We sell radio-control cars, aircraft and spares by catalogue and through hobby shops. Drivers of heavy cars and large models keep asking us for a stronger standard-size steering servo.

1. Stall torque is 2.53 N·m (25 kg·cm class) and speed 500°/s, or 60° in 0.12 s, both at 7.4 V. Supply runs from 6.0 to 8.4 V.
2. It holds 0.85 N·m for long spells in still air at 25 °C, such as 4 kg on a 20 mm arm. A jammed linkage must not burn it out.
3. Driven travel is 90° each way. If control is lost, it stops within 105° either way. Free play when new is under 1°.
4. It drops into existing mounts: a 41 × 21 mm opening in a thin plate, entered cable end first at a slant, with four screws on 48.5 × 10 mm in 4.4 mm rubber pads. There is 28 mm of room below the plate's top face and 18 mm above it.
5. Existing arms must fit: 25-tooth spline, 5.9 mm across, M3 screw.
6. The lead is at least 240 mm long, with a three-way JR plug for 0.64 mm pins at 2.54 mm. Those contacts carry 3 A lasting and 5 A briefly. Neutral is a 1520 µs pulse, at 330 Hz.
7. Mass is at most 85 g with the lead.
8. It lives with track dust, mud and splashes. No immersion rating is needed.
9. Owners change worn gears with hand tools, without soldering.
10. We expect 5,000 a year. It is a premium product: strength and feel come before cost, but waste doesn't.
11. We have general machining, gear cutting, moulding, sheet-metal work and electronics assembly, and regular suppliers of castings, heat treatment, plating, springs, motors and standard parts.

## Design

**A motor and a ratio that fit a 20 mm body**

The mount decides most of this. I take a body of 40.5 × 20.5 mm, which leaves 0.25 mm a side in the opening. With walls of about 1.5 mm, the largest round motor is 17.4 mm across.

A brushed motor would make its heat in the rotor, behind an air gap. I choose a brushless one with a fixed winding on an aluminium base, so the heat has a metal path to the case. In this size I can buy 15 mN·m at stall and 19,800 rpm at 7.4 V. Speed allows a ratio of at most 19,800 / 83.3 = 238. Torque, at an estimated 73% efficiency, needs at least 2.53 / (0.015 × 0.73) = 231. The window is narrow.

Three gear meshes would be simpler than four. But the output wheel can't much exceed 17 mm, which gives 33 teeth at module 0.5 and 3.3:1 on a ten-tooth pinion. A 17 mm first wheel at module 0.3 gives about 6:1 on nine teeth. The middle mesh would then need nearly 12:1, a wheel of about 47 mm. So there are four meshes: 9:46 and 12:48 at module 0.3, 10:35 at 0.4 and 10:33 at 0.5, together 236:1. All three modules are stock hobs.

Set out in a row, the centre distances add up to 8.25 + 9 + 9 + 10.75 = 37 mm, and the gears at the ends make that longer than the body. I fold the train instead. Gears 1 and 3 share a centre pin, and gear 2 turns on an outer pin 9 mm away, almost in line with the motor's shaft. The motor pinion then stands where the outer pin's foot should be. A tower on the deck covers the pinion and carries the pin, open on one side for the first wheel. The second wheel is a bell that hangs over the tower.

**Loads on small teeth and pins**

At stall the output wheel's teeth carry 2530 / 8.25 = 307 N. If one tooth of the last pinion took all of it at the tip, its 0.87 mm root would see 6 × 307 × 1.03 / (4.2 × 0.87²), about 600 MPa. That calls for case-hardened steel, and I use 16MnCr5 for every gear except the first wheel. There the force is only 15 / 1.35 = 11 N, so 42CrMo4, tempered as sold, is enough and avoids hardening a disc 1 mm thick.

Pinions of nine to twelve teeth would be undercut, so they are shifted by half a module and their wheels by as much the other way.

Cutting pinion and wheel from one piece fails for want of room: only 0.35 mm separates the first wheel from the second, and a hob needs to run out. Each pinion that carries a wheel is therefore a separate piece, hobbed right through. One end of its teeth is turned down to a stub and pressed into a toothed socket. The tips are tight by 0.01 mm and the flanks carry the torque.

The centre pin is 2.1 mm thick. With its foot loaded by 155 N, it sees 155 × 5.3 / 0.91, about 900 MPa, if it is simply supported at the bushes. I buy hardened needle rollers for both pins. A thicker pin would eat the rims of the pinions, and the first has only 0.5 mm between bore and tooth root.

The output turns in two 6 × 10 × 2.5 mm ball bearings, 8.4 mm between centres. The lower one sits inside the gear's hub and rides on a hollow spigot of the deck. The potentiometer's shaft comes up through that spigot and is turned by the output gear itself, so gear play doesn't hide from the sensor. Its slit tab is 2.08 mm wide in a 2.0 mm slot and has no lash.

The spline is too fine for a stock hob, so it is rolled, for which a supplier has to be found. The shaft is weakest at its 5.25 mm root round the M3 hole: 2530 / 25.4 = 100 MPa.

A 2 mm spring pin on the output gear meets half-round cradles in the top cover at ±95°. The motor at full stall presses it there with 2530 / 5.9 = 429 N, or 111 MPa over the 1.8 × 2.15 mm that bears.

**A case that is also the heat sink**

A moulded case would weigh about half as much. But 1.5 mm of plastic round the motor adds roughly 5 K/W (0.0015 / (0.3 × 0.00099)), and it wouldn't spread heat to the ends. I use aluminium 6061-T6. Die casting would save chips, but the bearing, pin and motor seats need machining anyway, and at 5,000 a year the tools would be spread over few parts. So all three case parts are milled, tumbled and black anodised, with the fits masked. Milling asks for round inside corners: the sensor bay has 2.9 mm and the deeper sensor seat 2.1 mm, which a 4 mm cutter can still reach.

A two-part case would need a separate deck, and the gear centres would depend on one more joint. I make the 1.6 mm deck part of the middle case. The motor, sensor and board enter from below, the gears from above, and an owner who opens the top never meets a solder joint.

Each cover has a lip that locates it with 0.03 mm a side, and an O-ring lies round the lip in a 30° bevel. The case screws pass inside those rings, so each has a small ring under its head. On the output, a 0.6 mm ring is squeezed by 0.095 mm on the 5.99 mm journal. Cones of 20° lead it over the spline and up to the journal.

**Current, lead and board**

The main board lies under the motor, soldered to its three phase pins. Polyester film covers the floor beneath. A small Hall board inside the motor's end carries the commutation sensors and a thermistor. Three wires with slack and a keyed plug join the potentiometer.

Stall takes 4.3 A at 7.4 V and could reach 4.9 A at 8.4 V and 25 °C, just inside the contacts' 5 A. The controller folds the current back to 1.4 A after 2 s of stall, and to zero as the motor base nears 110 °C. The lead has three 22 AWG cores and leaves through a rubber grommet clamped between middle case and bottom cover.

**Putting it together**

Bushes, pins and pinions are pressed first. The motor, with its pinion bonded on, goes in from below and is screwed to the deck. Potentiometer, board with lead, and bottom cover follow. From above come gear 1, gear 2, the output gear and gear 3, with grease. The top cover goes straight down: its 2.2 mm lip starts to enter before the pins reach their bushes. Six screws close it, and only these and the arm come off to reach the gears.

**Check against the brief**

1. Torque: the motor gives 15 mN·m × 236 × 0.73 = 2.58 N·m, only 2% over on an estimated efficiency, so it is to be tested. With a 20 mm arm pulling the worst way, each bearing can see about 300 N at stall, and 340 N at 8.4 V, against a static rating of about 220 N. That is a static safety factor of 220 / 340 = 0.65, where handbooks accept about 0.5 for ball bearings that stand still or turn slowly and may run a little rough, but ask about 1 for normal running. Feel counts here, so this falls short: both bearings need a higher static rating. Repeated stalls at 8.4 V, with the link on top of the arm, must then be tested for rough running. Speed: 503°/s by calculation, less than 1% over, but at the motor's free speed. Drag of 0.1 mN·m there, from grease and seal, uses that up, so a faster motor may be needed; to be tested, as is running at 6.0 and 8.4 V.
2. Lasting load: the bearings see about 100 N. I estimate the winding at 65 °C holding and 120 °C lifting without pause, against its 155 °C limit; to be tested. So is the fold-back, since the shunt is read without an amplifier. It must also come sooner in a hot motor: 2 s of stall at 8.4 V, about 30 W, can heat 2.4 g of copper by 30 × 2 / (2.4 × 0.385) = 65 K, from 120 °C to past the limit.
3. Travel: ±90° driven, met. The stops stand at ±95°, inside 105°, but are sized for stall. At full speed the 6.7 g rotor brings about 0.7 J, which stall torque takes 0.7 / 2.53 = 0.28 rad, or 16°, to absorb; only 10° are left. Pin, cradles and teeth must be worked out for that blow, then tested. Free play: tooth clearances alone give about 0.25°, and with play in the bores I expect 0.5°; to be tested.
4. Mount: sizes met. It takes 25.3 of the 28 mm below the plate's top face and 15.7 of the 18 mm above, which leaves 2.3 mm for rubber pads and the arm's screw head, to be checked with both fitted. The rubber cable exit stands out 5 mm and goes through first, at the slant; that is a tight fit, to be tested.
5. Arms: met, with the 25-tooth, 5.9 mm spline and M3 thread.
6. Lead: length and plug met, 265 mm with the JR plug against 240 mm. A stall at 8.4 V comes within about 2% of the contacts' 5 A, and at 0 °C, where copper resists about 10% less, goes over. The controller must cap the current, and that is to be tested. Pulse response is to be tested.
7. Mass: met. The pieces add up to an estimated 77 g with the lead, under 85 g.
8. Dust and splashes: every opening is sealed; to be tested. The rim outside the case rings is only 0.3 mm thick at the joint, so it can be dented when open.
9. Gear change: missed for the motor pinion, which is bonded to a soldered-in motor. The other four gears come out after the arm and six screws, without soldering. Motor, pinion, main board and lead come out from below in one piece once the gears, base screws and motor screws are out, so we could sell them as one spare. Whether that will do is still to be asked; its price, high for a worn pinion, has to be worked out.
10. Cost: not costed. Milling and the separate pinions are where the money goes.

Two more thin places need watching: the pinion rims, and the 0.9 mm of metal between the base screw threads and the sensor bay.

design.py (build123d, millimetres) builds the pieces and their assembly, and ends with product, the parts list, where each made piece names the folder of its shop programs. Its other words: bodies: what moves as one, the first standing still; joins: how the copies of a body hold; joints: a tree, each at 0 in the pose drawn; stops: copies that meet at the end of a range; couples: gears, screws, belts and cables; cables: drawn only; order: each copy with the way it comes from, and how far; show: about six seconds of the product at work; stands: false if it is held, hung or bolted down; mounted: what a wall, door or bench holds; yearly: how many are made in a year; spec: the ratings, loads, sizes and flows of such a product; drives: what moves each axis; tools: tool points with their payload. Part 1 of 2:

FILE: design.py
"""Standard-size brushless digital servo, 25 kg cm, in a three-part machined aluminium case.

The case pieces share one frame: X along the case toward the cable end, Z along the output from the base.
"""

import math
from collections import namedtuple

from build123d import *


# Case
LENGTH, WIDTH, HEIGHT, CORNER_R = 40.5, 20.5, 36.0, 1.8
LOW_SEAM, TOP_SEAM = 2.2, 29.2
EAR_SPAN, EAR_W, EAR_Z, EAR_T, EAR_TIP_R, EAR_BLEND_R = 54.5, 18.6, 25.3, 2.5, 2.0, 6.0
MOUNT_X, MOUNT_Y, MOUNT_D, MOUNT_SLOT = 48.5, 10.0, 4.4, 2.8  # standard servo mounting pattern
GROOVES, GROOVE_Z, GROOVE_PITCH, GROOVE_W, GROOVE_DEPTH = 6, 6.75, 3.1, 1.5, 0.5
GROOVE_LONG, GROOVE_SHORT, GROOVE_RUNOUT_R = 15.2, 5.5, 3.5  # along the sides, from each end
GROOVE_RUNOUT = math.sqrt(GROOVE_DEPTH * (2 * GROOVE_RUNOUT_R - GROOVE_DEPTH))
GROOVE_ENDS = [LENGTH / 2 - run + GROOVE_RUNOUT for run in (GROOVE_LONG, GROOVE_SHORT)]  # of the full depth
BOSS_D, BOSS_H = 14.0, 0.9
TOP_CHAMFER = 0.6
BASE_CHAMFER = 0.3
LEAD_IN, LEAD_H = 0.2, 0.35  # lead-in chamfers: 45 degrees, or 30 where they are LEAD_H high
FUNNEL = 0.3  # the lead-in where pieces meet blind
SCREW_X, SCREW_Y, SIDE_SCREW_X, SIDE_SCREW_Y = 17.8, 7.8, 3.2, 8.25
RECESS, RECESS_R, SIDE_RECESS_W, TOP_SEAT_Z, BASE_SEAT_Z = 4.6, 2.2, 3.6, 34.2, 1.6
CORNER_SCREWS = [(sx * SCREW_X, sy * SCREW_Y) for sx, sy in ((1, 1), (-1, 1), (-1, -1), (1, -1))]
SIDE_SCREWS = [(SIDE_SCREW_X, SIDE_SCREW_Y), (SIDE_SCREW_X, -SIDE_SCREW_Y)]
M2_CLEAR, M16_CLEAR = 2.2, 1.7
TOP_THREAD, SIDE_THREAD, BASE_THREAD = 5.6, 3.6, 4.8  # tapped depths
TAP_ROOM = 1.2  # drilled on under a blind thread
REAM_STOCK, REAM_ROOM = 0.2, 0.5  # a reamed seat's pilot hole is so much narrower and deeper

# Case joints: a lip on each cover pilots in the middle case, and an O-ring lies round it
# The top lip is the longer, so that it enters before the gear pins do
LIP_INSET, LOW_LIP_H, TOP_LIP_H, LIP_R, LIP_PLAY = 0.85, 1.5, 2.2, 1.6, 0.03
LOW_LEDGE, TOP_LEDGE = LOW_SEAM + LOW_LIP_H, TOP_SEAM - TOP_LIP_H
# The gland is a bevel whose mouth is wider than the cord: it leads lip and ring in, and squeezes the ring by a fifth
CORD, SQUEEZED_CORD, GLAND_W, GLAND_ANGLE = 0.5, 0.4, 0.55, 30
GLAND_H = (GLAND_W - LIP_PLAY) / math.tan(math.radians(GLAND_ANGLE))
# The screws pass inside those rings, so each has a ring of its own in a pocket under its head
HEAD_CORD, HEAD_GLAND_H, CORNER_GLAND_D, SIDE_GLAND_D = 0.4, 0.32, 3.0, 2.6

# Gear train, 20 degree involute, 236:1, in grease
# The pinions' tips are turned down by TOPPING modules, which leaves lands of half a module and a contact ratio of 1.3
PRESSURE_ANGLE, SHIFT, TOPPING, BACKLASH = 20, 0.5, 0.2, 0.01
Gear = namedtuple("Gear", "module teeth shift backlash topping", defaults=[0])
# The last mesh has the least backlash; the first has the most, for the motor's play in its bore
MOTOR_PINION, WHEEL_1 = Gear(0.3, 9, SHIFT, BACKLASH, TOPPING), Gear(0.3, 46, -SHIFT, 0.06)
PINION_1, WHEEL_2 = Gear(0.3, 12, SHIFT, BACKLASH, TOPPING), Gear(0.3, 48, -SHIFT, 0.02)
PINION_2, WHEEL_3 = Gear(0.4, 10, SHIFT, BACKLASH, TOPPING), Gear(0.4, 35, -SHIFT, 0.02)
PINION_3, OUTPUT_WHEEL = Gear(0.5, 10, SHIFT, BACKLASH, TOPPING), Gear(0.5, 33, -SHIFT, BACKLASH)
SPLINE_TEETH, SPLINE_D, SPLINE_ROOT_D = 25, 5.9, 5.25  # the standard 25T servo spline, with 90 degree vees


def polar(r, degrees):
    return r * math.cos(math.radians(degrees)), r * math.sin(math.radians(degrees))


def centres(pinion, wheel):
    return pinion.module * (pinion.teeth + wheel.teeth) / 2


def tip_d(gear):
    return gear.module * (gear.teeth + 2 + 2 * (gear.shift - gear.topping))


def root_d(gear):
    return gear.module * (gear.teeth - 2.5 + 2 * gear.shift)


OUTPUT_X = 10.3
CENTRE_X = OUTPUT_X - centres(PINION_3, OUTPUT_WHEEL)
OUTER_X = CENTRE_X - centres(PINION_2, WHEEL_3)
MOTOR_X = CENTRE_X - centres(MOTOR_PINION, WHEEL_1)

# Motor and boards
FLOOR_Z, BOARD_Z, BOARD_T, FILM_T = 0.8, 2.3, 0.8, 0.1
BOARD_LEDGE_Z = BOARD_Z - 0.25  # the board hangs on the motor's pins, and the ledge only catches it
MOTOR_D, MOTOR_L, MOTOR_PLAY, MOTOR_SHAFT_D, MOTOR_END_D, MOTOR_SHAFT_OUT = 17.4, 18.0, 0.04, 1.5, 1.2, 3.7
MOTOR_Z = BOARD_Z + BOARD_T
MOTOR_SCREW_Y, MOTOR_SPOT_D, MOTOR_SPOT_H = 6.0, 3.5, 0.3
MOTOR_SCREWS = [(MOTOR_X, MOTOR_SCREW_Y), (MOTOR_X, -MOTOR_SCREW_Y)]
CAN_FOOT, CAN_WALL, CAN_FACE_T, STATOR_BASE_Z, STATOR_BASE_T, STATOR_SLOTS = 0.6, 0.4, 2.0, 1.8, 1.2, 9
STACK_D, STACK_Z, STACK_H, TUBE_D = 12.4, 5.2, 7.0, 4.4
PHASE_PIN_D, PHASE_HOLE_D, PHASE_PEG_HOLE_D, PHASE_PASS_D, PHASE_R, PHASE_ANGLES = 0.8, 1.0, 0.9, 2.2, 5.2, (90, 330, 210)
PHASE_PINS = [polar(PHASE_R, angle) for angle in PHASE_ANGLES]  # from the motor's axis
MAGNET_BORE, ROTOR_D = STACK_D + 0.4, MOTOR_D - 2 * CAN_WALL - 0.6
HALL_BOARD_D, HALL_R, HALL_ANGLES, HALL_WINDOW = 16.0, 6.8, (30, 150, 270), (3.2, 5.0)  # the latches lie under the magnet's end face
THERMISTOR_AT, THERMISTOR_WINDOW = (3.6, 0), (1.4, 2.4)
HEADER_PITCH, HEADER_PINS, HEADER_H, HEADER_HOLE_D = 1.27, 6, 1.0, 0.7
HEADER = [(0, (k - (HEADER_PINS - 1) / 2) * HEADER_PITCH) for k in range(HEADER_PINS)]
BOARD_L, BOARD_W, BOARD_NOTCH_R = 35.4, 17.0, 2.6
CORE_D, LEAD_HOLE_X, LEAD_HOLE_D = 1.6, 15.0, 0.9
LEAD_HOLES = [(LEAD_HOLE_X, k * CORE_D) for k in (-1, 0, 1)]
# The potentiometer's plug and socket: JST SH, three ways, top entry; SOCKET is its width, depth and height
SOCKET_Y, SOCKET, SOCKET_FLOOR, SENSOR_PLUG, SENSOR_PITCH, SENSOR_WIRE_D = -5.6, (5.0, 2.9, 4.25), 1.3, (4.0, 2.0, 5.0), 1.0, 0.6
SENSOR_PLUG_Z, LOOP_LOW_Z, LOOP_HIGH_Z = MOTOR_Z + SOCKET_FLOOR, 9.0, 12.0  # the wires' slack lies in two half turns

# Rooms in the case
DECK_UNDER, DECK_TOP = MOTOR_Z + MOTOR_L, 22.7
BAY_L, BAY_W, BAY_START, BAY_TOP, BAY_R, COLUMN_R = 37.4, 17.5, -2.5, 18.0, 2.9, 1.9
TRAY_L, TRAY_W, TRAY_COLUMN_R, TRAY_R = 36.4, 16.2, 3.0, 1.7
ROOM_R, ROOM_PAD_R, ROOM_FILLET = 8.65, 1.45, 2.1
WHEEL_1_ROOM_R, WHEEL_3_ROOM_R, BEARING_WAY_D = 7.25, 7.4, 10.2
TOWER_D, TOWER_TOP, TOWER_BORE_D, TOWER_BORE_TOP = 6.6, 27.5, 4.3, 25.0
STOP_LAND_Z, CEILING_Z = 30.6, 33.2

# Pins, bushes and bearings
# Both gear pins are pressed in below, so they neither lean nor turn, and slip into bushes in the top cover
PIN_D, PIN_TOP, CENTRE_PIN_L, OUTER_PIN_L, PIN_PLAY, END_PLAY = 2.1, 34.5, 13.0, 9.0, 0.02, 0.05
CENTRE_PIN_Z, OUTER_PIN_Z, PIN_SEAT_D = PIN_TOP - CENTRE_PIN_L, PIN_TOP - OUTER_PIN_L, PIN_D - 0.02
BUSH_D, BUSH_PRESS, DECK_BUSH_L, COVER_BUSH_Z, COVER_BUSH_L = 3.5, 0.03, 1.5, 32.9, 1.8
BUSH_BORE = PIN_D + 0.02  # pressing in closes it by about half of the play
BEARING_BORE, BEARING_D, BEARING_W, BALL_D, BALLS = 6.0, 10.0, 2.5, 1.2, 11  # MR106
INNER_RING_D, OUTER_RING_BORE, RING_RELIEF = 7.2, 8.8, 0.15
JOURNAL_D, SEAT_D = BEARING_BORE - 0.01, BEARING_D - 0.01  # g6 and N7: the inner rings slide on, so no press goes through the balls
LOW_BEARING_Z, TOP_BEARING_Z, SPIGOT_TOP, SHAFT_FLOAT = 24.6, 33.0, 27.0, 0.1
COLLAR_TOP = TOP_BEARING_Z - SHAFT_FLOAT
SHAFT_CORD, SHAFT_GLAND_D, SHAFT_GLAND_TOP, SHAFT_HOLE_D = 0.6, 7.0, 36.4, 6.2
# The controller keeps within TRAVEL; the stops stand further out, and each cradles the pin in a close half round
TRAVEL, STOP_ANGLE = 90, 95
STOP_PIN_D, STOP_PIN_L, STOP_PIN_R, STOP_PIN_Z, STOP_SLOT_W, STOP_CRADLE_W = 2.0, 5.0, 5.9, 27.9, 2.5, 2.1

# Compound gears: each pinion's teeth are turned down to a stub that is pressed into its wheel
# Only the stub's ground tips are tight; its flanks lie line to line in a socket that is left soft, and carry the torque
STUB_PRESS, SOCKET_SINK, SOCKET_SINK_ANGLE = 0.01, 0.1, 120
GEAR_1_Z = CENTRE_PIN_Z + DECK_BUSH_L + END_PLAY
WHEEL_1_W, PINION_1_L, STUB_1_D, PILOT_1_D = 1.0, 3.0, 3.9, 3.3
WHEEL_2_Z, WHEEL_2_W, BELL_D, BELL_BORE, BELL_ROOF_Z, BELL_TOP = 24.4, 1.5, 9.4, 7.2, 27.8, 30.3
PINION_2_Z, PINION_2_L, STUB_2_D, PILOT_2_D = TOWER_TOP + END_PLAY, 5.3, 4.5, 3.7
PINION_3_Z = GEAR_1_Z + PINION_1_L + END_PLAY
WHEEL_3_W, PINION_3_L, STUB_3_D, PILOT_3_D = 2.0, 6.7, 5.7, 4.6
WHEEL_3_Z = PINION_3_Z + PINION_3_L - WHEEL_3_W
MOTOR_PINION_Z, MOTOR_PINION_L, TOOTH_CHAMFER = 22.75, 2.0, 0.1
MOTOR_FLAT_X, MOTOR_PILOT_D, BOND_GAP = 0.5, 1.0, 0.02  # the flat on the motor's shaft, from its axis

# Output gear
SHAFT_TOP, SPLINE_Z, SPLINE_END_D = 41.0, 36.8, 5.5  # no stock hob is fine enough for the spline, so it is rolled
# Lead-ins for the shaft seal, to ISO 3601-2: a cone on the spline's end, and one from a neck under the spline up to the journal
# Both start inside the fitted ring's bore, and the vees end in the neck, so the ring meets no edge
SEAL_LEAD_ANGLE, SEAL_LEAD_R, SHAFT_NECK_D = 20, 0.5, 5.7
SEAL_LEAD_TAPER = 2 * math.tan(math.radians(SEAL_LEAD_ANGLE))  # on the diameter
SPLINE_HEAD_Z = SHAFT_TOP - (SPLINE_D - SPLINE_END_D) / SEAL_LEAD_TAPER
SPLINE_FOOT_Z = SPLINE_Z + (SPLINE_D - SHAFT_NECK_D) / SEAL_LEAD_TAPER
JOURNAL_TOP = SPLINE_Z - (JOURNAL_D - SHAFT_NECK_D) / SEAL_LEAD_TAPER
HORN_SINK_D, HORN_THREAD, HORN_DRILL = 3.8, 5.5, 7.0  # M3 for the horn screw
HUB_D, OUTPUT_WHEEL_Z, OUTPUT_WHEEL_W, COLLAR_D, COLLAR_R = 12.0, 26.2, 4.2, 6.7, 0.4
# The potentiometer's tab is slit: its two fingers press on the slot's flanks with about 2 N, so it has no lash, yet slides at under 1 N
TAB_T, TAB_SLIT, TAB_SLIT_L, SLOT_W, SLOT_L, SLOT_TOP, TAB_ROOM = 2.08, 0.7, 4.0, 2.0, 5.4, 29.4, 0.3

# Potentiometer
POT_W, POT_R, POT_H, POT_TOP, POT_PLAY, POT_SHAFT_D, POT_SHAFT_HOLE = 11.0, 2.1, 5.5, 20.6, 0.1, 4.0, 4.2
POT_SCREW_X, POT_LUG_T, POT_LEG_Y, POT_LEG_L, POT_LEG_PITCH = 3.1, 0.8, 3.8, 1.8, 2.5

# Grommet and lead
LEAD_Z = MOTOR_Z + CORE_D / 2
NOTCH_W, NOTCH_TOP = 6.4, 5.5
FLANGE_W, FLANGE_H, FLANGE_T, FLANGE_Z = 7.4, 4.7, 1.4, 3.7
NECK_L, NECK_ROOT, NECK_TIP = 3.6, (6.4, 3.2), (6.25, 3.05)  # 0.8 of rubber round the lead
KEEPER_T, KEEPER_H = 0.8, 0.8  # the grommet's inner flange
SQUEEZE = 0.1  # a side, both on the lead and in the notch
LEAD_WAY = (3 * CORE_D - 2 * SQUEEZE, CORE_D - 2 * SQUEEZE)

# Plug: JR three-way socket for 0.64 square pins
PLUG_L, PLUG_W, PLUG_T, PLUG_PITCH, PLUG_GRIP_L, CAVITY = 14.0, 7.8, 2.6, 2.54, 5.0, 1.8
WINDOW_X, WINDOW_L, LATCH_L, LATCH_W = 8.3, 2.2, 2.7, 1.2
CONTACT_X, CONTACT_BOX_L, CRIMP_X = 8.4, 4.8, 2.0

SERVO = Pos(0, 0, EAR_SPAN / 2) * Rot(0, -90, 0)
ARCH = [(-2.7, -0.4, 54.6), (0.2, -1.4, 56.5), (4.4, -2.5, 58.3), (9.2, -4.0, 59.4), (13.6, -5.4, 58.4)]
COIL = [(16.5, -6.1, 54.6), (6.7, -5.0, 51.0), (12.6, -12.8, 53.4), (3.7, -11.0, 49.1), (9.2, -20.0, 50.4),
        (0.0, -18.5, 44.9), (6.2, -26.9, 46.5), (-2.1, -24.9, 41.3), (4.0, -32.9, 42.5), (-3.9, -31.2, 36.1),
        (3.5, -37.7, 38.8), (-4.2, -35.0, 32.3), (2.8, -41.9, 33.0), (-4.9, -37.6, 27.3), (1.8, -46.0, 26.4)]
TAIL = (2.7, -41.3, 23.6)
PLUG = Location(Plane((0.8, -36.7, 20.9), x_dir=(-0.36, 0.86, -0.35), z_dir=(-0.93, -0.36, 0.05)))

BASE = (Align.CENTER, Align.CENTER, Align.MIN)


def level(z):
    return Plane.XY.offset(z)


def rim_at(shape, z):
    """The edges that lie at a height."""
    return shape.edges().filter_by(lambda e: all(abs(e.position_at(t).Z - z) < 1e-4 for t in (0, 0.4, 1)))


# Outlines

def case_outline():
    with BuildSketch() as sketch:
        RectangleRounded(LENGTH, WIDTH, CORNER_R)
    return sketch.sketch


def lip_outline(more=0.0):
    with BuildSketch() as sketch:
        RectangleRounded(LENGTH - 2 * (LIP_INSET - more), WIDTH - 2 * (LIP_INSET - more), LIP_R + more)
    return sketch.sketch


def ear_outline():
    with BuildSketch() as sketch:
        RectangleRounded(EAR_SPAN, EAR_W, EAR_TIP_R)
        add(case_outline())
        fillet(sketch.vertices().filter_by(lambda v: abs(abs(v.Y) - EAR_W / 2) < 1e-4 and abs(v.X) < LENGTH / 2), EAR_BLEND_R)
    return sketch.sketch


def mount_slots():
    with BuildSketch() as sketch:
        with GridLocations(MOUNT_X, MOUNT_Y, 2, 2):
            Circle(MOUNT_D / 2)
        with GridLocations(EAR_SPAN, MOUNT_Y, 2, 2):
            Rectangle(EAR_SPAN - MOUNT_X, MOUNT_SLOT)
    return sketch.sketch


def groove_outline():
    """What one groove takes out of the cable end: a band round both corners that runs out on each side."""
    near, far = GROOVE_ENDS
    with BuildSketch() as sketch:
        Polygon((near, 0), (near, -WIDTH), (LENGTH, -WIDTH), (LENGTH, WIDTH), (far, WIDTH), (far, 0), align=None)
        RectangleRounded(LENGTH - 2 * GROOVE_DEPTH, WIDTH - 2 * GROOVE_DEPTH, CORNER_R - GROOVE_DEPTH, mode=Mode.SUBTRACT)
        side = WIDTH / 2 - GROOVE_DEPTH + GROOVE_RUNOUT_R
        with Locations((near, -side), (far, side)):
            Circle(GROOVE_RUNOUT_R)
    return sketch.sketch


def recess_outline(side_screws):
    """The recesses for the screw heads, open to the sides."""
    with BuildSketch() as sketch:
        with GridLocations(LENGTH, WIDTH, 2, 2):
            RectangleRounded(2 * RECESS, 2 * RECESS, RECESS_R)
        if side_screws:
            with Locations((SIDE_SCREW_X, WIDTH / 2), (SIDE_SCREW_X, -WIDTH / 2)):
                SlotCenterToCenter(WIDTH - 2 * SIDE_SCREW_Y, SIDE_RECESS_W, rotation=90)
    return sketch.sketch


def head_glands(side_screws):
    with BuildSketch() as sketch:
        with Locations(*CORNER_SCREWS):
            Circle(CORNER_GLAND_D / 2)
        if side_screws:
            with Locations(*SIDE_SCREWS):
                Circle(SIDE_GLAND_D / 2)
    return sketch.sketch


def crown_outline(side_screws):
    """A cover's outer face."""
    with BuildSketch() as sketch:
        Rectangle(LENGTH, WIDTH)
        add(recess_outline(side_screws), mode=Mode.SUBTRACT)
    return sketch.sketch


def cornered_outline(length, width, column_r, corner_r):
    """A rectangle that keeps clear of the four corner screws."""
    with BuildSketch() as sketch:
        Rectangle(length, width)
        with Locations(*CORNER_SCREWS):
            Circle(column_r, mode=Mode.SUBTRACT)
        fillet(sketch.vertices().filter_by(lambda v: abs(v.X) > length / 2 - 1e-4 or abs(v.Y) > width / 2 - 1e-4), corner_r)
    return sketch.sketch


def bay_outline():
    """The room for potentiometer and board parts, beside the motor."""
    with BuildSketch() as sketch:
        add(cornered_outline(BAY_L, BAY_W, COLUMN_R, BAY_R))
        with Locations((BAY_START, 0)):
            RectangleRounded(LENGTH, BAY_W, BAY_R, align=(Align.MIN, Align.CENTER), mode=Mode.INTERSECT)
    return sketch.sketch


def board_room_outline():
    return cornered_outline(BAY_L, BAY_W, BOARD_NOTCH_R - 0.25, TRAY_R)


def tray_outline():
    return cornered_outline(TRAY_L, TRAY_W, TRAY_COLUMN_R, TRAY_R)


def board_outline():
    return cornered_outline(BOARD_L, BOARD_W, BOARD_NOTCH_R, TRAY_R)


def film_outline():
    return cornered_outline(TRAY_L - 0.6, TRAY_W - 0.6, TRAY_COLUMN_R + 0.3, TRAY_R)


def pot_seat_outline():
    with BuildSketch() as sketch:
        with Locations((OUTPUT_X, 0)):
            RectangleRounded(POT_W + 2 * POT_PLAY, POT_W + 2 * POT_PLAY, POT_R)
    return sketch.sketch


def gear_room_outline():
    with BuildSketch() as sketch:
        SlotCenterToCenter(2 * OUTPUT_X, 2 * ROOM_R)
        with Locations(*SIDE_SCREWS):
            Circle(ROOM_PAD_R, mode=Mode.SUBTRACT)
        fillet(sketch.vertices().filter_by(lambda v: abs(v.X - SIDE_SCREW_X) < 2 * ROOM_PAD_R and abs(abs(v.Y) - ROOM_R) < 1e-4), ROOM_FILLET)
    return sketch.sketch


def post_outline(x, d):
    """A post on the deck, cut back where gear 1 passes."""
    with BuildSketch() as sketch:
        with Locations((x, 0)):
            Circle(d / 2)
        with Locations((CENTRE_X, 0)):
            Circle(WHEEL_1_ROOM_R, mode=Mode.SUBTRACT)
    return sketch.sketch


def upper_room_outline():
    """The top cover's room for gear 3, pinion 2 and the bearing's way in."""
    with BuildSketch() as sketch:
        with Locations((-OUTPUT_X / 2 + CENTRE_X / 2, 0)):
            SlotCenterToCenter(OUTPUT_X + CENTRE_X, 2 * WHEEL_3_ROOM_R)
        with Locations((OUTPUT_X, 0)):
            Circle(BEARING_WAY_D / 2)
    return sketch.sketch


def pin_track(width, reach):
    """A slot in which the stop pin can swing by reach to each side."""
    half = reach - math.degrees((width - STOP_PIN_D) / 2 / STOP_PIN_R)
    with BuildSketch() as sketch:
        with BuildLine(mode=Mode.PRIVATE) as arc:
            CenterArc((OUTPUT_X, 0), STOP_PIN_R, -half, 2 * half)
        SlotArc(arc.edge(), width)
    return sketch.sketch


def stop_slot_outline():
    """Wide where the pin runs; its narrow ends are the stops."""
    with BuildSketch() as sketch:
        add(pin_track(STOP_SLOT_W, TRAVEL))
        add(pin_track(STOP_CRADLE_W, STOP_ANGLE))
    return sketch.sketch


def half_tooth(gear, r):
    """Half the angle that a tooth spans at a radius; the flank is radial below the base circle."""
    alpha = math.radians(PRESSURE_ANGLE)
    pitch_r = gear.module * gear.teeth / 2
    thickness = gear.module * (math.pi / 2 + 2 * gear.shift * math.tan(alpha)) - gear.backlash
    roll = math.acos(min(1, pitch_r * math.cos(alpha) / r))
    return math.degrees(thickness / (2 * pitch_r) + math.tan(alpha) - alpha - math.tan(roll) + roll)


def teeth_outline(gear):
    """A spur gear with a tooth on +X."""
    root, tip, pitch = root_d(gear) / 2, tip_d(gear) / 2 + 0.01, 360 / gear.teeth
    start = max(root, gear.module * gear.teeth / 2 * math.cos(math.radians(PRESSURE_ANGLE)))
    flank = [(r, half_tooth(gear, r)) for r in (start, 0.6 * start + 0.4 * tip, tip)]
    foot = flank[0][1]
    with BuildSketch() as sketch:
        with BuildLine():
            for k in range(gear.teeth):
                for way in (-1, 1):
                    ThreePointArc(*(polar(r, k * pitch + way * half) for r, half in flank))
                    if start > root:
                        Line(polar(root, k * pitch + way * foot), polar(start, k * pitch + way * foot))
                Line(polar(tip, k * pitch - flank[2][1]), polar(tip, k * pitch + flank[2][1]))
                Line(polar(root, k * pitch + foot), polar(root, (k + 1) * pitch - foot))
        make_face()
    return sketch.sketch


def socket_points(pinion, stub_d, pilot_d):
    """The toothed hole of a wheel: its pinion's stub, less the press at the tips."""
    radii = [pilot_d / 2, (pilot_d + stub_d) / 4, (stub_d - STUB_PRESS) / 2]
    flank = [(r, half_tooth(pinion, r)) for r in radii]
    tooth = [(r, -half) for r, half in flank] + flank[::-1]
    return [polar(r, k * 360 / pinion.teeth + angle) for k in range(pinion.teeth) for r, angle in tooth]


# Case

def make_middle_case():
    with BuildPart() as case:
        with BuildSketch(level(LOW_SEAM)):
            add(case_outline())
        extrude(amount=TOP_SEAM - LOW_SEAM)
        with BuildSketch(level(EAR_Z)):
            add(ear_outline())
            add(mount_slots(), mode=Mode.SUBTRACT)
        extrude(amount=EAR_T)
        # Cooling grooves, the same at both ends
        with BuildSketch(*[level(GROOVE_Z + k * GROOVE_PITCH) for k in range(GROOVES)]):
            with PolarLocations(0, 2):
                add(groove_outline())
        extrude(amount=GROOVE_W, mode=Mode.SUBTRACT)
        # Pilots and glands for both covers
        for seam, ledge, way in ((LOW_SEAM, LOW_LEDGE, 1), (TOP_SEAM, TOP_LEDGE, -1)):
            with BuildSketch(level(seam)):
                add(lip_outline(GLAND_W))
            extrude(amount=way * GLAND_H, taper=GLAND_ANGLE, mode=Mode.SUBTRACT)
            with BuildSketch(level(seam)):
                add(lip_outline(LIP_PLAY))
            extrude(amount=ledge - seam, mode=Mode.SUBTRACT)
        # Gear room, with the tower for the outer pin and the spigot for the lower bearing
        with BuildSketch(level(DECK_TOP)):
            add(gear_room_outline())
        extrude(amount=TOP_LEDGE - DECK_TOP, mode=Mode.SUBTRACT)
        for x, d, top in ((OUTER_X, TOWER_D, TOWER_TOP), (OUTPUT_X, INNER_RING_D, LOW_BEARING_Z), (OUTPUT_X, JOURNAL_D, SPIGOT_TOP - LEAD_H)):
            with BuildSketch(level(DECK_TOP)):
                add(post_outline(x, d))
            extrude(amount=top - DECK_TOP)
        with Locations((OUTPUT_X, 0, SPIGOT_TOP - LEAD_H)):
            Cone(JOURNAL_D / 2, JOURNAL_D / 2 - LEAD_IN, LEAD_H, align=BASE)
        # Motor bore, bay and the potentiometer's seat
        with Locations((MOTOR_X, 0, LOW_LEDGE)):
            Cylinder((MOTOR_D + MOTOR_PLAY) / 2, DECK_UNDER - LOW_LEDGE, align=BASE, mode=Mode.SUBTRACT)
            Cylinder(TOWER_BORE_D / 2, TOWER_BORE_TOP - LOW_LEDGE, align=BASE, mode=Mode.SUBTRACT)
            Cone((MOTOR_D + MOTOR_PLAY) / 2 + LEAD_IN, (MOTOR_D + MOTOR_PLAY) / 2, LEAD_H, align=BASE, mode=Mode.SUBTRACT)
        for outline, top in ((bay_outline(), BAY_TOP), (pot_seat_outline(), POT_TOP)):
            with BuildSketch(level(LOW_LEDGE)):
                add(outline)
            extrude(amount=top - LOW_LEDGE, mode=Mode.SUBTRACT)
        # Notch for the grommet
        with Locations((LENGTH / 2, 0, LOW_SEAM)):
            Box(2 * (LENGTH - BAY_L), NOTCH_W, NOTCH_TOP - LOW_SEAM, align=BASE, mode=Mode.SUBTRACT)
        # Seats and holes in the deck
        holes = [((OUTPUT_X, 0), POT_SHAFT_HOLE, BAY_TOP, SPIGOT_TOP), ((CENTRE_X, 0), BUSH_D, CENTRE_PIN_Z, DECK_TOP),
                 ((CENTRE_X, 0), BUSH_D - REAM_STOCK, CENTRE_PIN_Z - REAM_ROOM, DECK_TOP), ((OUTER_X, 0), PIN_SEAT_D, OUTER_PIN_Z, TOWER_TOP),
                 ((OUTER_X, 0), PIN_D - REAM_STOCK, TOWER_BORE_TOP, TOWER_TOP), ((POT_SCREW_X, 0), 1.6, BAY_TOP, DECK_TOP),
                 *((at, M16_CLEAR, DECK_UNDER, DECK_TOP) for at in MOTOR_SCREWS),
                 *((at, MOTOR_SPOT_D, DECK_TOP - MOTOR_SPOT_H, DECK_TOP) for at in MOTOR_SCREWS),
                 *((at, 2, TOP_LEDGE - TOP_THREAD, TOP_LEDGE) for at in CORNER_SCREWS),
                 *((at, 1.6, TOP_LEDGE - TOP_THREAD - TAP_ROOM, TOP_LEDGE) for at in CORNER_SCREWS),
                 *((at, 2, LOW_LEDGE, LOW_LEDGE + BASE_THREAD) for at in CORNER_SCREWS),
                 *((at, 1.6, LOW_LEDGE, LOW_LEDGE + BASE_THREAD + TAP_ROOM) for at in CORNER_SCREWS),
                 *((at, 1.6, TOP_LEDGE - SIDE_THREAD, TOP_LEDGE) for at in SIDE_SCREWS),
                 *((at, 1.25, TOP_LEDGE - SIDE_THREAD - TAP_ROOM, TOP_LEDGE) for at in SIDE_SCREWS)]
        for at, d, low, high in holes:
            with Locations((*at, low)):
                Cylinder(d / 2, high - low, align=BASE, mode=Mode.SUBTRACT)
        for x, d, mouth in ((CENTRE_X, BUSH_D, DECK_TOP), (OUTER_X, PIN_SEAT_D, TOWER_TOP)):
            with Locations((x, 0, mouth - LEAD_H)):
                Cone(d / 2, d / 2 + LEAD_IN, LEAD_H, align=BASE, mode=Mode.SUBTRACT)
    return case.part


def make_top_cover():
    with BuildPart() as cover:
        with BuildSketch(level(TOP_SEAT_Z)):
            add(crown_outline(side_screws=True))
        extrude(amount=HEIGHT - TOP_SEAT_Z)
        chamfer(rim_at(cover, HEIGHT), TOP_CHAMFER)
        with BuildSketch(level(TOP_SEAM)):
            add(case_outline())
        extrude(amount=TOP_SEAT_Z - TOP_SEAM)
        with Locations((OUTPUT_X, 0, HEIGHT)):
            Cone(BOSS_D / 2, BOSS_D / 2 - BOSS_H, BOSS_H, align=BASE)
        # Lip, gear rooms and stop slot
        with BuildSketch(level(TOP_LEDGE)):
            add(lip_outline())
        extrude(amount=TOP_LIP_H)
        chamfer(rim_at(cover, TOP_LEDGE), LEAD_IN / 2)
        for outline, top in ((gear_room_outline(), STOP_LAND_Z), (upper_room_outline(), CEILING_Z), (stop_slot_outline(), CEILING_Z)):
            with BuildSketch(level(TOP_LEDGE)):
                add(outline)
            extrude(amount=top - TOP_LEDGE, mode=Mode.SUBTRACT)
        # Bearing seat, relief over the inner ring, seal gland and shaft hole
        seat_top = TOP_BEARING_Z + BEARING_W
        for d, top in ((SEAT_D, seat_top), (OUTER_RING_BORE, seat_top + RING_RELIEF), (SHAFT_GLAND_D, SHAFT_GLAND_TOP), (SHAFT_HOLE_D, HEIGHT + BOSS_H)):
            with Locations((OUTPUT_X, 0, CEILING_Z)):
                Cylinder(d / 2, top - CEILING_Z, align=BASE, mode=Mode.SUBTRACT)
        with Locations((OUTPUT_X, 0, CEILING_Z)):
            Cone(SEAT_D / 2 + LEAD_IN / 2, SEAT_D / 2, LEAD_IN / 2, align=BASE, mode=Mode.SUBTRACT)
        with Locations((CENTRE_X, 0, CEILING_Z), (OUTER_X, 0, CEILING_Z)):
            Cylinder(BUSH_D / 2, COVER_BUSH_Z + COVER_BUSH_L - CEILING_Z, align=BASE, mode=Mode.SUBTRACT)
            Cylinder((BUSH_D - REAM_STOCK) / 2, COVER_BUSH_Z + COVER_BUSH_L + REAM_ROOM - CEILING_Z, align=BASE, mode=Mode.SUBTRACT)
            Cone(BUSH_D / 2 + LEAD_IN, BUSH_D / 2, LEAD_IN, align=BASE, mode=Mode.SUBTRACT)
        with BuildSketch(level(TOP_LEDGE)):
            with Locations(*CORNER_SCREWS):
                Circle(M2_CLEAR / 2)
            with Locations(*SIDE_SCREWS):
                Circle(M16_CLEAR / 2)
        extrude(amount=TOP_SEAT_Z - TOP_LEDGE, mode=Mode.SUBTRACT)
        extrude(level(TOP_SEAT_Z) * head_glands(side_screws=True), amount=-HEAD_GLAND_H, mode=Mode.SUBTRACT)
    return cover.part


def make_bottom_cover():
    with BuildPart() as cover:
        with BuildSketch():
            add(crown_outline(side_screws=False))
        extrude(amount=BASE_SEAT_Z)
        chamfer(rim_at(cover, 0), BASE_CHAMFER)
        with BuildSketch(level(BASE_SEAT_Z)):
            add(case_outline())
        extrude(amount=LOW_SEAM - BASE_SEAT_Z)
        # Lip, ledge for the board, tray for the parts under it, and a sill for the lead at each end, so that it fits either way round
        with BuildSketch(level(LOW_SEAM)):
            add(lip_outline())
        extrude(amount=LOW_LIP_H)
        chamfer(rim_at(cover, LOW_LEDGE), LEAD_IN / 2)
        for outline, floor in ((board_room_outline(), BOARD_LEDGE_Z), (tray_outline(), FLOOR_Z)):
            with BuildSketch(level(floor)):
                add(outline)
            extrude(amount=LOW_LEDGE - floor, mode=Mode.SUBTRACT)
        with Locations((LENGTH / 2, 0, MOTOR_Z), (-LENGTH / 2, 0, MOTOR_Z)):
            Box(2 * (LENGTH - BAY_L), NOTCH_W, LOW_LIP_H, align=BASE, mode=Mode.SUBTRACT)
        with Locations(*CORNER_SCREWS):
            Cylinder(M2_CLEAR / 2, LOW_LEDGE, align=BASE, mode=Mode.SUBTRACT)
        extrude(level(BASE_SEAT_Z) * head_glands(side_screws=False), amount=HEAD_GLAND_H, mode=Mode.SUBTRACT)
    return cover.part


# Gears

def turned_outline(points):
    """Half a section, from (diameter, height) pairs."""
    with BuildSketch(Plane.XZ) as sketch:
        Polygon(*[(d / 2, z) for d, z in points], align=None)
    return sketch.sketch


def output_section():
    """The output gear's blank, from the bearing pocket round to the horn screw's hole; heights from the hub's face."""
    wheel, c, pocket = tip_d(OUTPUT_WHEEL), LEAD_IN, LOW_BEARING_Z + BEARING_W
    wheel_top = OUTPUT_WHEEL_Z + OUTPUT_WHEEL_W
    points = [(0, pocket + RING_RELIEF), (OUTER_RING_BORE, pocket + RING_RELIEF), (OUTER_RING_BORE, pocket), (SEAT_D, pocket),
              (SEAT_D, LOW_BEARING_Z + c), (SEAT_D + 2 * c, LOW_BEARING_Z), (HUB_D, LOW_BEARING_Z), (HUB_D, OUTPUT_WHEEL_Z),
              (wheel - 2 * c, OUTPUT_WHEEL_Z), (wheel, OUTPUT_WHEEL_Z + c), (wheel, wheel_top - c), (wheel - 2 * c, wheel_top),
              (COLLAR_D, wheel_top), (COLLAR_D, COLLAR_TOP), (JOURNAL_D, COLLAR_TOP), (JOURNAL_D, JOURNAL_TOP),
              (SHAFT_NECK_D, SPLINE_Z), (SPLINE_D, SPLINE_FOOT_Z), (SPLINE_D, SPLINE_HEAD_Z), (SPLINE_END_D, SHAFT_TOP),
              (HORN_SINK_D, SHAFT_TOP), (3, SHAFT_TOP - (HORN_SINK_D - 3) / 2),
              (3, SHAFT_TOP - HORN_THREAD), (2.5, SHAFT_TOP - HORN_THREAD), (2.5, SHAFT_TOP - HORN_DRILL), (0, SHAFT_TOP - HORN_DRILL - 0.45)]
    return [(d, z - LOW_BEARING_Z) for d, z in points]


def spline_groove(length):
    """One vee, its root on Z."""
    with BuildPart() as groove:
        with BuildSketch():
            Polygon((0, 0), (0.5, -0.5), (0.5, 0.5), align=None)
        extrude(amount=length)
    return groove.part


def tab_slot_outline(more=0.0):
    with BuildSketch() as sketch:
        SlotOverall(SLOT_L + 2 * more, SLOT_W + 2 * more, rotation=90)
    return sketch.sketch


def make_output_gear():
    groove = spline_groove(SHAFT_TOP - SPLINE_Z)
    with BuildPart() as gear:
        revolve(turned_outline(output_section()), Axis.Z)
        fillet(rim_at(gear, OUTPUT_WHEEL_Z + OUTPUT_WHEEL_W - LOW_BEARING_Z).sort_by(SortBy.RADIUS)[0], COLLAR_R)
        fillet(rim_at(gear, JOURNAL_TOP - LOW_BEARING_Z), SEAL_LEAD_R)
        with BuildSketch(level(OUTPUT_WHEEL_Z - LOW_BEARING_Z)):
            Circle(tip_d(OUTPUT_WHEEL))
            add(teeth_outline(OUTPUT_WHEEL), mode=Mode.SUBTRACT)
        extrude(amount=OUTPUT_WHEEL_W, mode=Mode.SUBTRACT)
        with Locations((0, 0, SPLINE_Z - LOW_BEARING_Z)):
            with PolarLocations(SPLINE_ROOT_D / 2, SPLINE_TEETH):
                add(groove, mode=Mode.SUBTRACT)
        # Slot for the potentiometer's tab and seat for the stop pin
        extrude(tab_slot_outline(), amount=SLOT_TOP - LOW_BEARING_Z, mode=Mode.SUBTRACT)
        with BuildSketch(level(BEARING_W + RING_RELIEF)):
            add(tab_slot_outline(LEAD_IN))
        extrude(amount=LEAD_H, taper=30, mode=Mode.SUBTRACT)
        with Locations((STOP_PIN_R, 0, STOP_PIN_Z - LOW_BEARING_Z)):
            Cylinder(STOP_PIN_D / 2, STOP_PIN_L, align=BASE, mode=Mode.SUBTRACT)
    return gear.part


def pinion_section(gear, length, bore, stub_d=None, stub_l=0):
    """A pinion's blank, its stub at the bottom; the bore has a lead-in at that end."""
    tip, c = tip_d(gear), TOOTH_CHAMFER
    if not stub_d:
        return [(bore, 0), (tip - 2 * c, 0), (tip, c), (tip, length - c), (tip - 2 * c, length), (bore, length)]
    return [(bore, c), (bore + 2 * c, 0), (stub_d - 2 * LEAD_IN, 0), (stub_d, LEAD_IN), (stub_d, stub_l), (tip, stub_l),
            (tip, length - c), (tip - 2 * c, length), (bore, length)]


def pinion(gear, section):
    with BuildPart() as part:
        revolve(turned_outline(section), Axis.Z)
        extrude(teeth_outline(gear), amount=section[-1][1], mode=Mode.INTERSECT)
    return part.part


def wheel(gear, section, socket, stub_d):
    """The stub enters from above, through a countersink."""
    height, sink_r = max(z for _, z in section), (stub_d + SOCKET_SINK) / 2
    with BuildPart() as part:
        revolve(turned_outline(section), Axis.Z)
        extrude(teeth_outline(gear), amount=height, mode=Mode.INTERSECT)
        with BuildSketch():
            Polygon(*socket, align=None)
        extrude(amount=height, mode=Mode.SUBTRACT)
        with Locations((0, 0, height)):
            Cone(0, sink_r, sink_depth(stub_d), align=(Align.CENTER, Align.CENTER, Align.MAX), mode=Mode.SUBTRACT)
    return part.part


def sink_depth(stub_d):
    """Of the countersink's point."""
    return (stub_d + SOCKET_SINK) / 2 / math.tan(math.radians(SOCKET_SINK_ANGLE / 2))


def disc_section(gear, width):
    return [(0, 0), (tip_d(gear), 0), (tip_d(gear), width), (0, width)]


def bell_section():
    roof, top = BELL_ROOF_Z - WHEEL_2_Z, BELL_TOP - WHEEL_2_Z
    return [(0, roof), (BELL_BORE, roof), (BELL_BORE, LEAD_IN), (BELL_BORE + 2 * LEAD_IN, 0), (tip_d(WHEEL_2), 0), (tip_d(WHEEL_2), WHEEL_2_W),
            (BELL_D, WHEEL_2_W), (BELL_D, top - LEAD_IN), (BELL_D - 2 * LEAD_IN, top), (0, top)]


MOTOR_PINION_SECTION = pinion_section(MOTOR_PINION, MOTOR_PINION_L, MOTOR_PILOT_D)
PINION_1_SECTION = pinion_section(PINION_1, PINION_1_L, PIN_D + PIN_PLAY, STUB_1_D, WHEEL_1_W)
PINION_2_SECTION = pinion_section(PINION_2, PINION_2_L, PIN_D + PIN_PLAY, STUB_2_D, BELL_TOP - PINION_2_Z)
PINION_3_SECTION = pinion_section(PINION_3, PINION_3_L, PIN_D + PIN_PLAY, STUB_3_D, WHEEL_3_W)
SOCKET_1 = socket_points(PINION_1, STUB_1_D, PILOT_1_D)
SOCKET_2 = socket_points(PINION_2, STUB_2_D, PILOT_2_D)
SOCKET_3 = socket_points(PINION_3, STUB_3_D, PILOT_3_D)


def d_hole_outline():
    with BuildSketch() as sketch:
        Circle((MOTOR_END_D + BOND_GAP) / 2)
        split(bisect_by=Plane.YZ.offset(MOTOR_FLAT_X + BOND_GAP / 2), keep=Keep.BOTTOM)
    return sketch.sketch


def make_motor_pinion():
    with BuildPart() as part:
        add(pinion(MOTOR_PINION, MOTOR_PINION_SECTION))
        extrude(d_hole_outline(), amount=MOTOR_PINION_L, mode=Mode.SUBTRACT)
    return part.part


def make_pinion_1():
    return pinion(PINION_1, PINION_1_SECTION)


def make_pinion_2():
    return pinion(PINION_2, PINION_2_SECTION)


def make_pinion_3():
    return pinion(PINION_3, PINION_3_SECTION)


def make_wheel_1():
    return wheel(WHEEL_1, disc_section(WHEEL_1, WHEEL_1_W), SOCKET_1, STUB_1_D)


def make_wheel_2():
    return wheel(WHEEL_2, bell_section(), SOCKET_2, STUB_2_D)


def make_wheel_3():
    return wheel(WHEEL_3, disc_section(WHEEL_3, WHEEL_3_W), SOCKET_3, STUB_3_D)


def bush(length, bore, mouth):
    """The pin enters from above."""
    with BuildPart() as part:
        Cylinder((BUSH_D + BUSH_PRESS) / 2, length, align=BASE)
        chamfer(part.edges().filter_by(GeomType.CIRCLE), TOOTH_CHAMFER)
        Cylinder(bore / 2, length, align=BASE, mode=Mode.SUBTRACT)
        chamfer(rim_at(part, length).sort_by(SortBy.RADIUS)[0], mouth)
    return part.part


def make_pin_bush():
    return bush(COVER_BUSH_L, BUSH_BORE, FUNNEL)


def make_deck_bush():
    return bush(DECK_BUSH_L, PIN_SEAT_D, LEAD_IN)


# Grommet, film and boards

def make_grommet():
    """Along X from the case's end wall, Z from the lead's middle."""
    wall, rim = (LENGTH - BAY_L) / 2, LIP_INSET - SQUEEZED_CORD
    top, sill, foot = NOTCH_TOP + SQUEEZE - LEAD_Z, MOTOR_Z - LEAD_Z, LOW_SEAM - SQUEEZE - LEAD_Z
    with BuildPart() as grommet:
        with BuildSketch(Plane.YZ):
            with Locations((0, FLANGE_Z - LEAD_Z)):
                RectangleRounded(FLANGE_W, FLANGE_H, 0.5)
        extrude(amount=FLANGE_T)
        fillet(grommet.faces().sort_by(Axis.X)[-1].edges(), 0.3)
        for x, size in ((FLANGE_T, NECK_ROOT), (FLANGE_T + NECK_L, NECK_TIP)):
            with BuildSketch(Plane.YZ.offset(x)):
                SlotOverall(*size)
        loft()
        # Waist and inner flange: a saddle that holds the lead down on the cover's sill
        for start, end, low, high in ((-rim, 0, foot, top), (-wall, -rim, sill, top), (-wall - KEEPER_T, -wall, sill, top + KEEPER_H)):
            with Locations((start, 0, low)):
                Box(end - start, NOTCH_W + 2 * SQUEEZE, high - low, align=(Align.MIN, Align.CENTER, Align.MIN))
        with BuildSketch(Plane.YZ):
            SlotOverall(*LEAD_WAY)
        extrude(amount=FLANGE_T + NECK_L, both=True, mode=Mode.SUBTRACT)
        with Locations((-rim, 0, 0)):
            Box(2 * wall, LEAD_WAY[0], CORE_D, align=(Align.MAX, Align.CENTER, Align.MAX), mode=Mode.SUBTRACT)
    return grommet.part


def make_insulator():
    with BuildPart() as film:
        extrude(film_outline(), amount=FILM_T)
    return film.part


def make_main_board():
    with BuildPart() as board:
        with BuildSketch():
            add(board_outline())
            with Locations((MOTOR_X, 0)):
                with Locations(*PHASE_PINS):
                    Circle(PHASE_HOLE_D / 2, mode=Mode.SUBTRACT)
                with Locations(*HEADER):
                    Circle(HEADER_HOLE_D / 2, mode=Mode.SUBTRACT)
            with Locations(*LEAD_HOLES):
                Circle(LEAD_HOLE_D / 2, mode=Mode.SUBTRACT)
        extrude(amount=BOARD_T)
    return board.part


def make_hall_board():
    """The motor's three pins locate it, and it is soldered to them against the motor's base."""
    with BuildPart() as board:
        with BuildSketch():
            Circle(HALL_BOARD_D / 2)
            with Locations(*PHASE_PINS):
                Circle(PHASE_PEG_HOLE_D / 2, mode=Mode.SUBTRACT)
            with Locations(*HEADER):
                Circle(HEADER_HOLE_D / 2, mode=Mode.SUBTRACT)
        extrude(amount=BOARD_T)
    return board.part


# Bought parts

def make_motor_can():
    """The fixed cover of an outer-rotor motor, with its tapped face."""
    with BuildPart() as can:
        with BuildSketch(level(CAN_FOOT)):
            Circle(MOTOR_D / 2)
        extrude(amount=MOTOR_L - CAN_FOOT)
        chamfer(rim_at(can, MOTOR_L), 0.3)
        Cylinder(1.9, MOTOR_L + 0.8, align=BASE)
        Cylinder(MOTOR_D / 2 - CAN_WALL, MOTOR_L - CAN_FACE_T, align=BASE, mode=Mode.SUBTRACT)
        with Locations((0, MOTOR_SCREW_Y), (0, -MOTOR_SCREW_Y)):
            Cylinder(0.8, MOTOR_L, align=BASE, mode=Mode.SUBTRACT)
        Cylinder((MOTOR_SHAFT_D + 0.03) / 2, MOTOR_L + 1, align=BASE, mode=Mode.SUBTRACT)
    return can.part


def make_motor_base():
    """End plate and bearing tube in one piece of anodised aluminium, tight in stack and can: the winding's heat leaves through it."""
    with BuildPart() as base:
        with BuildSketch(level(STATOR_BASE_Z)):
            Circle(MOTOR_D / 2 - CAN_WALL)
            for angle in HALL_ANGLES:
                with Locations(Location(polar(HALL_R, angle), angle)):
                    RectangleRounded(*HALL_WINDOW, 0.6, mode=Mode.SUBTRACT)
            with Locations(THERMISTOR_AT):
                RectangleRounded(*THERMISTOR_WINDOW, 0.4, mode=Mode.SUBTRACT)
            with Locations(*PHASE_PINS):
                Circle(PHASE_PASS_D / 2, mode=Mode.SUBTRACT)
        extrude(amount=STATOR_BASE_T)
        with Locations((0, 0, STATOR_BASE_Z)):
            Cylinder(TUBE_D / 2, STACK_Z + STACK_H + 1 - STATOR_BASE_Z, align=BASE)
            Box(1.6, (HEADER_PINS + 0.5) * HEADER_PITCH, 0.7, align=BASE, mode=Mode.SUBTRACT)
        Cylinder((MOTOR_SHAFT_D + 0.03) / 2, MOTOR_L, align=BASE, mode=Mode.SUBTRACT)
    return base.part


def make_motor_stator():
    """The lamination stack."""
    with BuildPart() as stator:
        with BuildSketch(level(STACK_Z)):
            Circle(STACK_D / 2)
            Circle(STACK_D / 2 - 0.6, mode=Mode.SUBTRACT)
            with PolarLocations(STACK_D / 2, STATOR_SLOTS, 180 / STATOR_SLOTS):
                Rectangle(2, 0.9, mode=Mode.SUBTRACT)
            with PolarLocations(STACK_D / 4, STATOR_SLOTS):
                Rectangle(STACK_D / 2 - 0.6, 1.0)
            Circle(TUBE_D / 2 + 0.5)
            Circle(TUBE_D / 2, mode=Mode.SUBTRACT)
        extrude(amount=STACK_H)
    return stator.part


def make_motor_winding():
    """Nine coils round the stator's teeth, joined by their lower end turns, and the three phase pins."""
    with BuildPart() as winding:
        with BuildSketch(level(STACK_Z - 1)):
            with PolarLocations(0, STATOR_SLOTS):
                Polygon((2.8, -0.9), (5.2, -1.7), (5.2, 1.7), (2.8, 0.9), align=None)
        extrude(amount=STACK_H + 2)
        with BuildSketch(level(STACK_Z)):
            with PolarLocations(STACK_D / 4, STATOR_SLOTS):
                Rectangle(STACK_D / 2, 1.0)
        extrude(amount=STACK_H, mode=Mode.SUBTRACT)
        with BuildSketch(level(STACK_Z - 1.4)):
            Circle(3.6)
            Circle(2.6, mode=Mode.SUBTRACT)
        extrude(amount=0.6)
        with Locations(*[(x, y, -BOARD_T - 0.6) for x, y in PHASE_PINS]):
            Cylinder(PHASE_PIN_D / 2, STACK_Z + BOARD_T, align=BASE)
        chamfer(rim_at(winding, -BOARD_T - 0.6), LEAD_IN)
    return winding.part

def make_motor_rotor():
    """Magnet cup and shaft; the step to the shaft's end sets the pinion's height."""
    roof, foot = MOTOR_L - CAN_FACE_T - 0.6, STATOR_BASE_Z + STATOR_BASE_T + 0.5
    step, tip = MOTOR_PINION_Z - MOTOR_Z, MOTOR_L + MOTOR_SHAFT_OUT
    section = [(0, foot), (MOTOR_SHAFT_D, foot), (MOTOR_SHAFT_D, roof - 2.1), (3, roof - 2.1), (3, roof - 0.8), (MAGNET_BORE, roof - 0.8), (MAGNET_BORE, foot),
               (ROTOR_D, foot), (ROTOR_D, roof), (2.4, roof), (2.4, roof + 0.55), (MOTOR_SHAFT_D, roof + 0.55),
               (MOTOR_SHAFT_D, step), (MOTOR_END_D, step), (MOTOR_END_D, tip - 0.15), (MOTOR_END_D - 0.3, tip), (0, tip)]
    with BuildPart() as rotor:
        revolve(turned_outline(section), Axis.Z)
        with Locations((MOTOR_FLAT_X, 0, step)):
            Box(MOTOR_SHAFT_D, MOTOR_SHAFT_D, MOTOR_SHAFT_OUT, align=(Align.MIN, Align.CENTER, Align.MIN), mode=Mode.SUBTRACT)
    return rotor.part


def make_header():
    with BuildPart() as header:
        Box(2.1, HEADER_PINS * HEADER_PITCH, HEADER_H, align=BASE)
        with Locations(*[(0, y, -BOARD_T - 0.4) for _, y in HEADER]):
            Box(0.4, 0.4, HEADER_H + 2 * BOARD_T + 0.8, align=BASE)
    return header.part


def make_pot_body():
    """Its top face lies at z = 0."""
    lug_top, lug_x = BAY_TOP - POT_TOP, POT_SCREW_X - OUTPUT_X
    with BuildPart() as pot:
        with BuildSketch():
            RectangleRounded(POT_W, POT_W, POT_R)
        extrude(amount=-POT_H)
        chamfer(rim_at(pot, 0), LEAD_IN)
        with BuildSketch(level(lug_top)):
            with Locations((lug_x / 2, 0)):
                SlotCenterToCenter(-lug_x, 3.6)
            with Locations((lug_x, 0)):
                Circle(M16_CLEAR / 2, mode=Mode.SUBTRACT)
        extrude(amount=-POT_LUG_T)
        with Locations(*[(k * POT_LEG_PITCH, POT_LEG_Y, -POT_H - POT_LEG_L) for k in (-1, 0, 1)]):
            Box(1.0, 0.3, POT_LEG_L, align=BASE)
        for d, low, high in ((POT_SHAFT_D + 0.06, -2, 0), (8.2, -4, -2)):
            with Locations((0, 0, low)):
                Cylinder(d / 2, high - low, align=BASE, mode=Mode.SUBTRACT)
    return pot.part


def make_pot_shaft():
    """Wiper disc, shaft and slit tab, drawn as wide as it springs."""
    shoulder, tip = SPIGOT_TOP - 0.1 - POT_TOP, SLOT_TOP - TAB_ROOM - POT_TOP
    with BuildPart() as shaft:
        revolve(turned_outline([(0, -3.95), (8, -3.95), (8, -2.05), (POT_SHAFT_D, -2.05), (POT_SHAFT_D, tip), (0, tip)]), Axis.Z)
        with Locations(*[(way * (TAB_T + POT_SHAFT_D) / 2, 0, shoulder) for way in (1, -1)]):
            Box(POT_SHAFT_D, POT_SHAFT_D, tip, align=BASE, mode=Mode.SUBTRACT)
        chamfer(rim_at(shaft, tip), FUNNEL)
        with Locations((0, 0, tip - TAB_SLIT_L)):
            Box(TAB_SLIT, POT_SHAFT_D + 1, TAB_SLIT_L, align=BASE, mode=Mode.SUBTRACT)
    return shaft.part


def sensor_plug_outline(more=0.0):
    """Two ribs on one side key it."""
    width, depth, _ = SENSOR_PLUG
    with BuildSketch() as sketch:
        Rectangle(width + 2 * more, depth + 2 * more)
        with Locations((0, depth / 2 + more)):
            Rectangle(width - 1.2 - 2 * more, 0.6, mode=Mode.SUBTRACT)
    return sketch.sketch


def make_sensor_socket():
    width, depth, height = SOCKET
    with BuildPart() as socket:
        Box(width, depth, height, align=BASE)
        with BuildSketch(level(SOCKET_FLOOR)):
            add(sensor_plug_outline(-0.01))
        extrude(amount=height, mode=Mode.SUBTRACT)
        with Locations(*[(k * SENSOR_PITCH, 0, SOCKET_FLOOR) for k in (-1, 0, 1)]):
            Box(0.2, 0.6, 2, align=BASE)
    return socket.part


def make_sensor_plug():
    width, depth, height = SENSOR_PLUG
    with BuildPart() as plug:
        extrude(sensor_plug_outline(), amount=height)
        chamfer(rim_at(plug, 0), LEAD_IN)
        with Locations((0, 0, height - 1)):
            Box(width + 1, depth, 1, align=BASE)
        with Locations(*[(k * SENSOR_PITCH, 0) for k in (-1, 0, 1)]):
            Box(0.2, 0.6, height, align=BASE, mode=Mode.SUBTRACT)
            with Locations((0, 0, height / 2)):
                Box(0.7, 0.8, height, align=BASE, mode=Mode.SUBTRACT)
    return plug.part


def make_inner_ring():
    """With its balls."""
    race_r = (BEARING_BORE + BEARING_D) / 4
    with BuildPart() as ring:
        Cylinder(INNER_RING_D / 2 - 0.05, BEARING_W, align=BASE)
        Cylinder(BEARING_BORE / 2, BEARING_W, align=BASE, mode=Mode.SUBTRACT)
        chamfer(ring.edges().filter_by(GeomType.CIRCLE), 0.1)
        with Locations((0, 0, BEARING_W / 2)):
            with PolarLocations(race_r, BALLS):
                Sphere(BALL_D / 2)
    return ring.part


def make_outer_ring():
    with BuildPart() as ring:
        Cylinder(BEARING_D / 2, BEARING_W, align=BASE)
        Cylinder(OUTER_RING_BORE / 2 + 0.05, BEARING_W, align=BASE, mode=Mode.SUBTRACT)
        chamfer(ring.edges().filter_by(GeomType.CIRCLE), 0.1)
        with Locations((0, 0, BEARING_W / 2)):
            Torus((BEARING_BORE + BEARING_D) / 4, BALL_D / 2 + 0.02, mode=Mode.SUBTRACT)
    return ring.part


def dowel(d, length, bore=0):
    with BuildPart() as pin:
        Cylinder(d / 2, length, align=BASE)
        chamfer(pin.edges().filter_by(GeomType.CIRCLE), 0.15)
        if bore:
            Cylinder(bore / 2, length, align=BASE, mode=Mode.SUBTRACT)
    return pin.part


def make_centre_pin():
    return dowel(PIN_D, CENTRE_PIN_L)


def make_outer_pin():
    return dowel(PIN_D, OUTER_PIN_L)


def make_stop_pin():
    return dowel(STOP_PIN_D, STOP_PIN_L, bore=0.9)


def make_case_seal():
    """An O-ring as it lies round a cover's lip, drawn unsqueezed like the others."""
    path = lip_outline(SQUEEZED_CORD / 2).wire()
    with BuildPart() as seal:
        with BuildSketch(Plane(path @ 0, z_dir=path % 0)):
            Circle(CORD / 2)
        sweep(path=path)
    return seal.part


def o_ring(shaft_d, gland_d, cord):
    with BuildPart() as seal:
        Torus((shaft_d + gland_d) / 4, cord / 2)
    return seal.part


def make_shaft_seal():
    return o_ring(JOURNAL_D, SHAFT_GLAND_D, SHAFT_CORD)


def make_corner_screw_seal():
    return o_ring(2, 2 + 2 * HEAD_CORD, HEAD_CORD)


def make_side_screw_seal():
    return o_ring(1.6, 1.6 + 2 * HEAD_CORD, HEAD_CORD)


def cap_screw(d, length, head_d):
    with BuildPart() as screw:
        Cylinder(head_d / 2, d, align=BASE)
        fillet(rim_at(screw, d), d / 5)
        with BuildSketch(level(d / 8)):
            with PolarLocations(head_d / 2, 24):
                Rectangle(0.1, 0.1, rotation=45)
        extrude(amount=d * 0.6, mode=Mode.SUBTRACT)
        with BuildSketch(level(d)):
            RegularPolygon(0.75, 6, major_radius=False)
        extrude(amount=-0.55 * d, mode=Mode.SUBTRACT)
        with Locations((0, 0, d - 0.25)):
            Cone(0.7, 0.95, 0.25, align=BASE, mode=Mode.SUBTRACT)
        with Locations((0, 0, -length)):
            Cylinder(d / 2, length, align=BASE)
        chamfer(rim_at(screw, -length), 0.12 * d)
    return screw.part


def make_top_screw():
    return cap_screw(2, 12, 3.8)


def make_side_screw():
    return cap_screw(1.6, 10, 3.0)


def pan_screw(d, length):
    head = 0.8 * d
    with BuildPart() as screw:
        revolve(turned_outline([(0, -length), (0.75 * d, -length), (d, d / 8 - length), (d, 0), (2 * d, 0), (2 * d, head), (0, head)]), Axis.Z)
        fillet(rim_at(screw, head), 0.45 * d)
        with BuildSketch(level(head)):
            Rectangle(d, d / 4)
            Rectangle(d / 4, d)
        extrude(amount=-d / 2, mode=Mode.SUBTRACT)
    return screw.part


def make_base_screw():
    return pan_screw(2, 6)


def make_deck_screw():
    return pan_screw(1.6, 3)
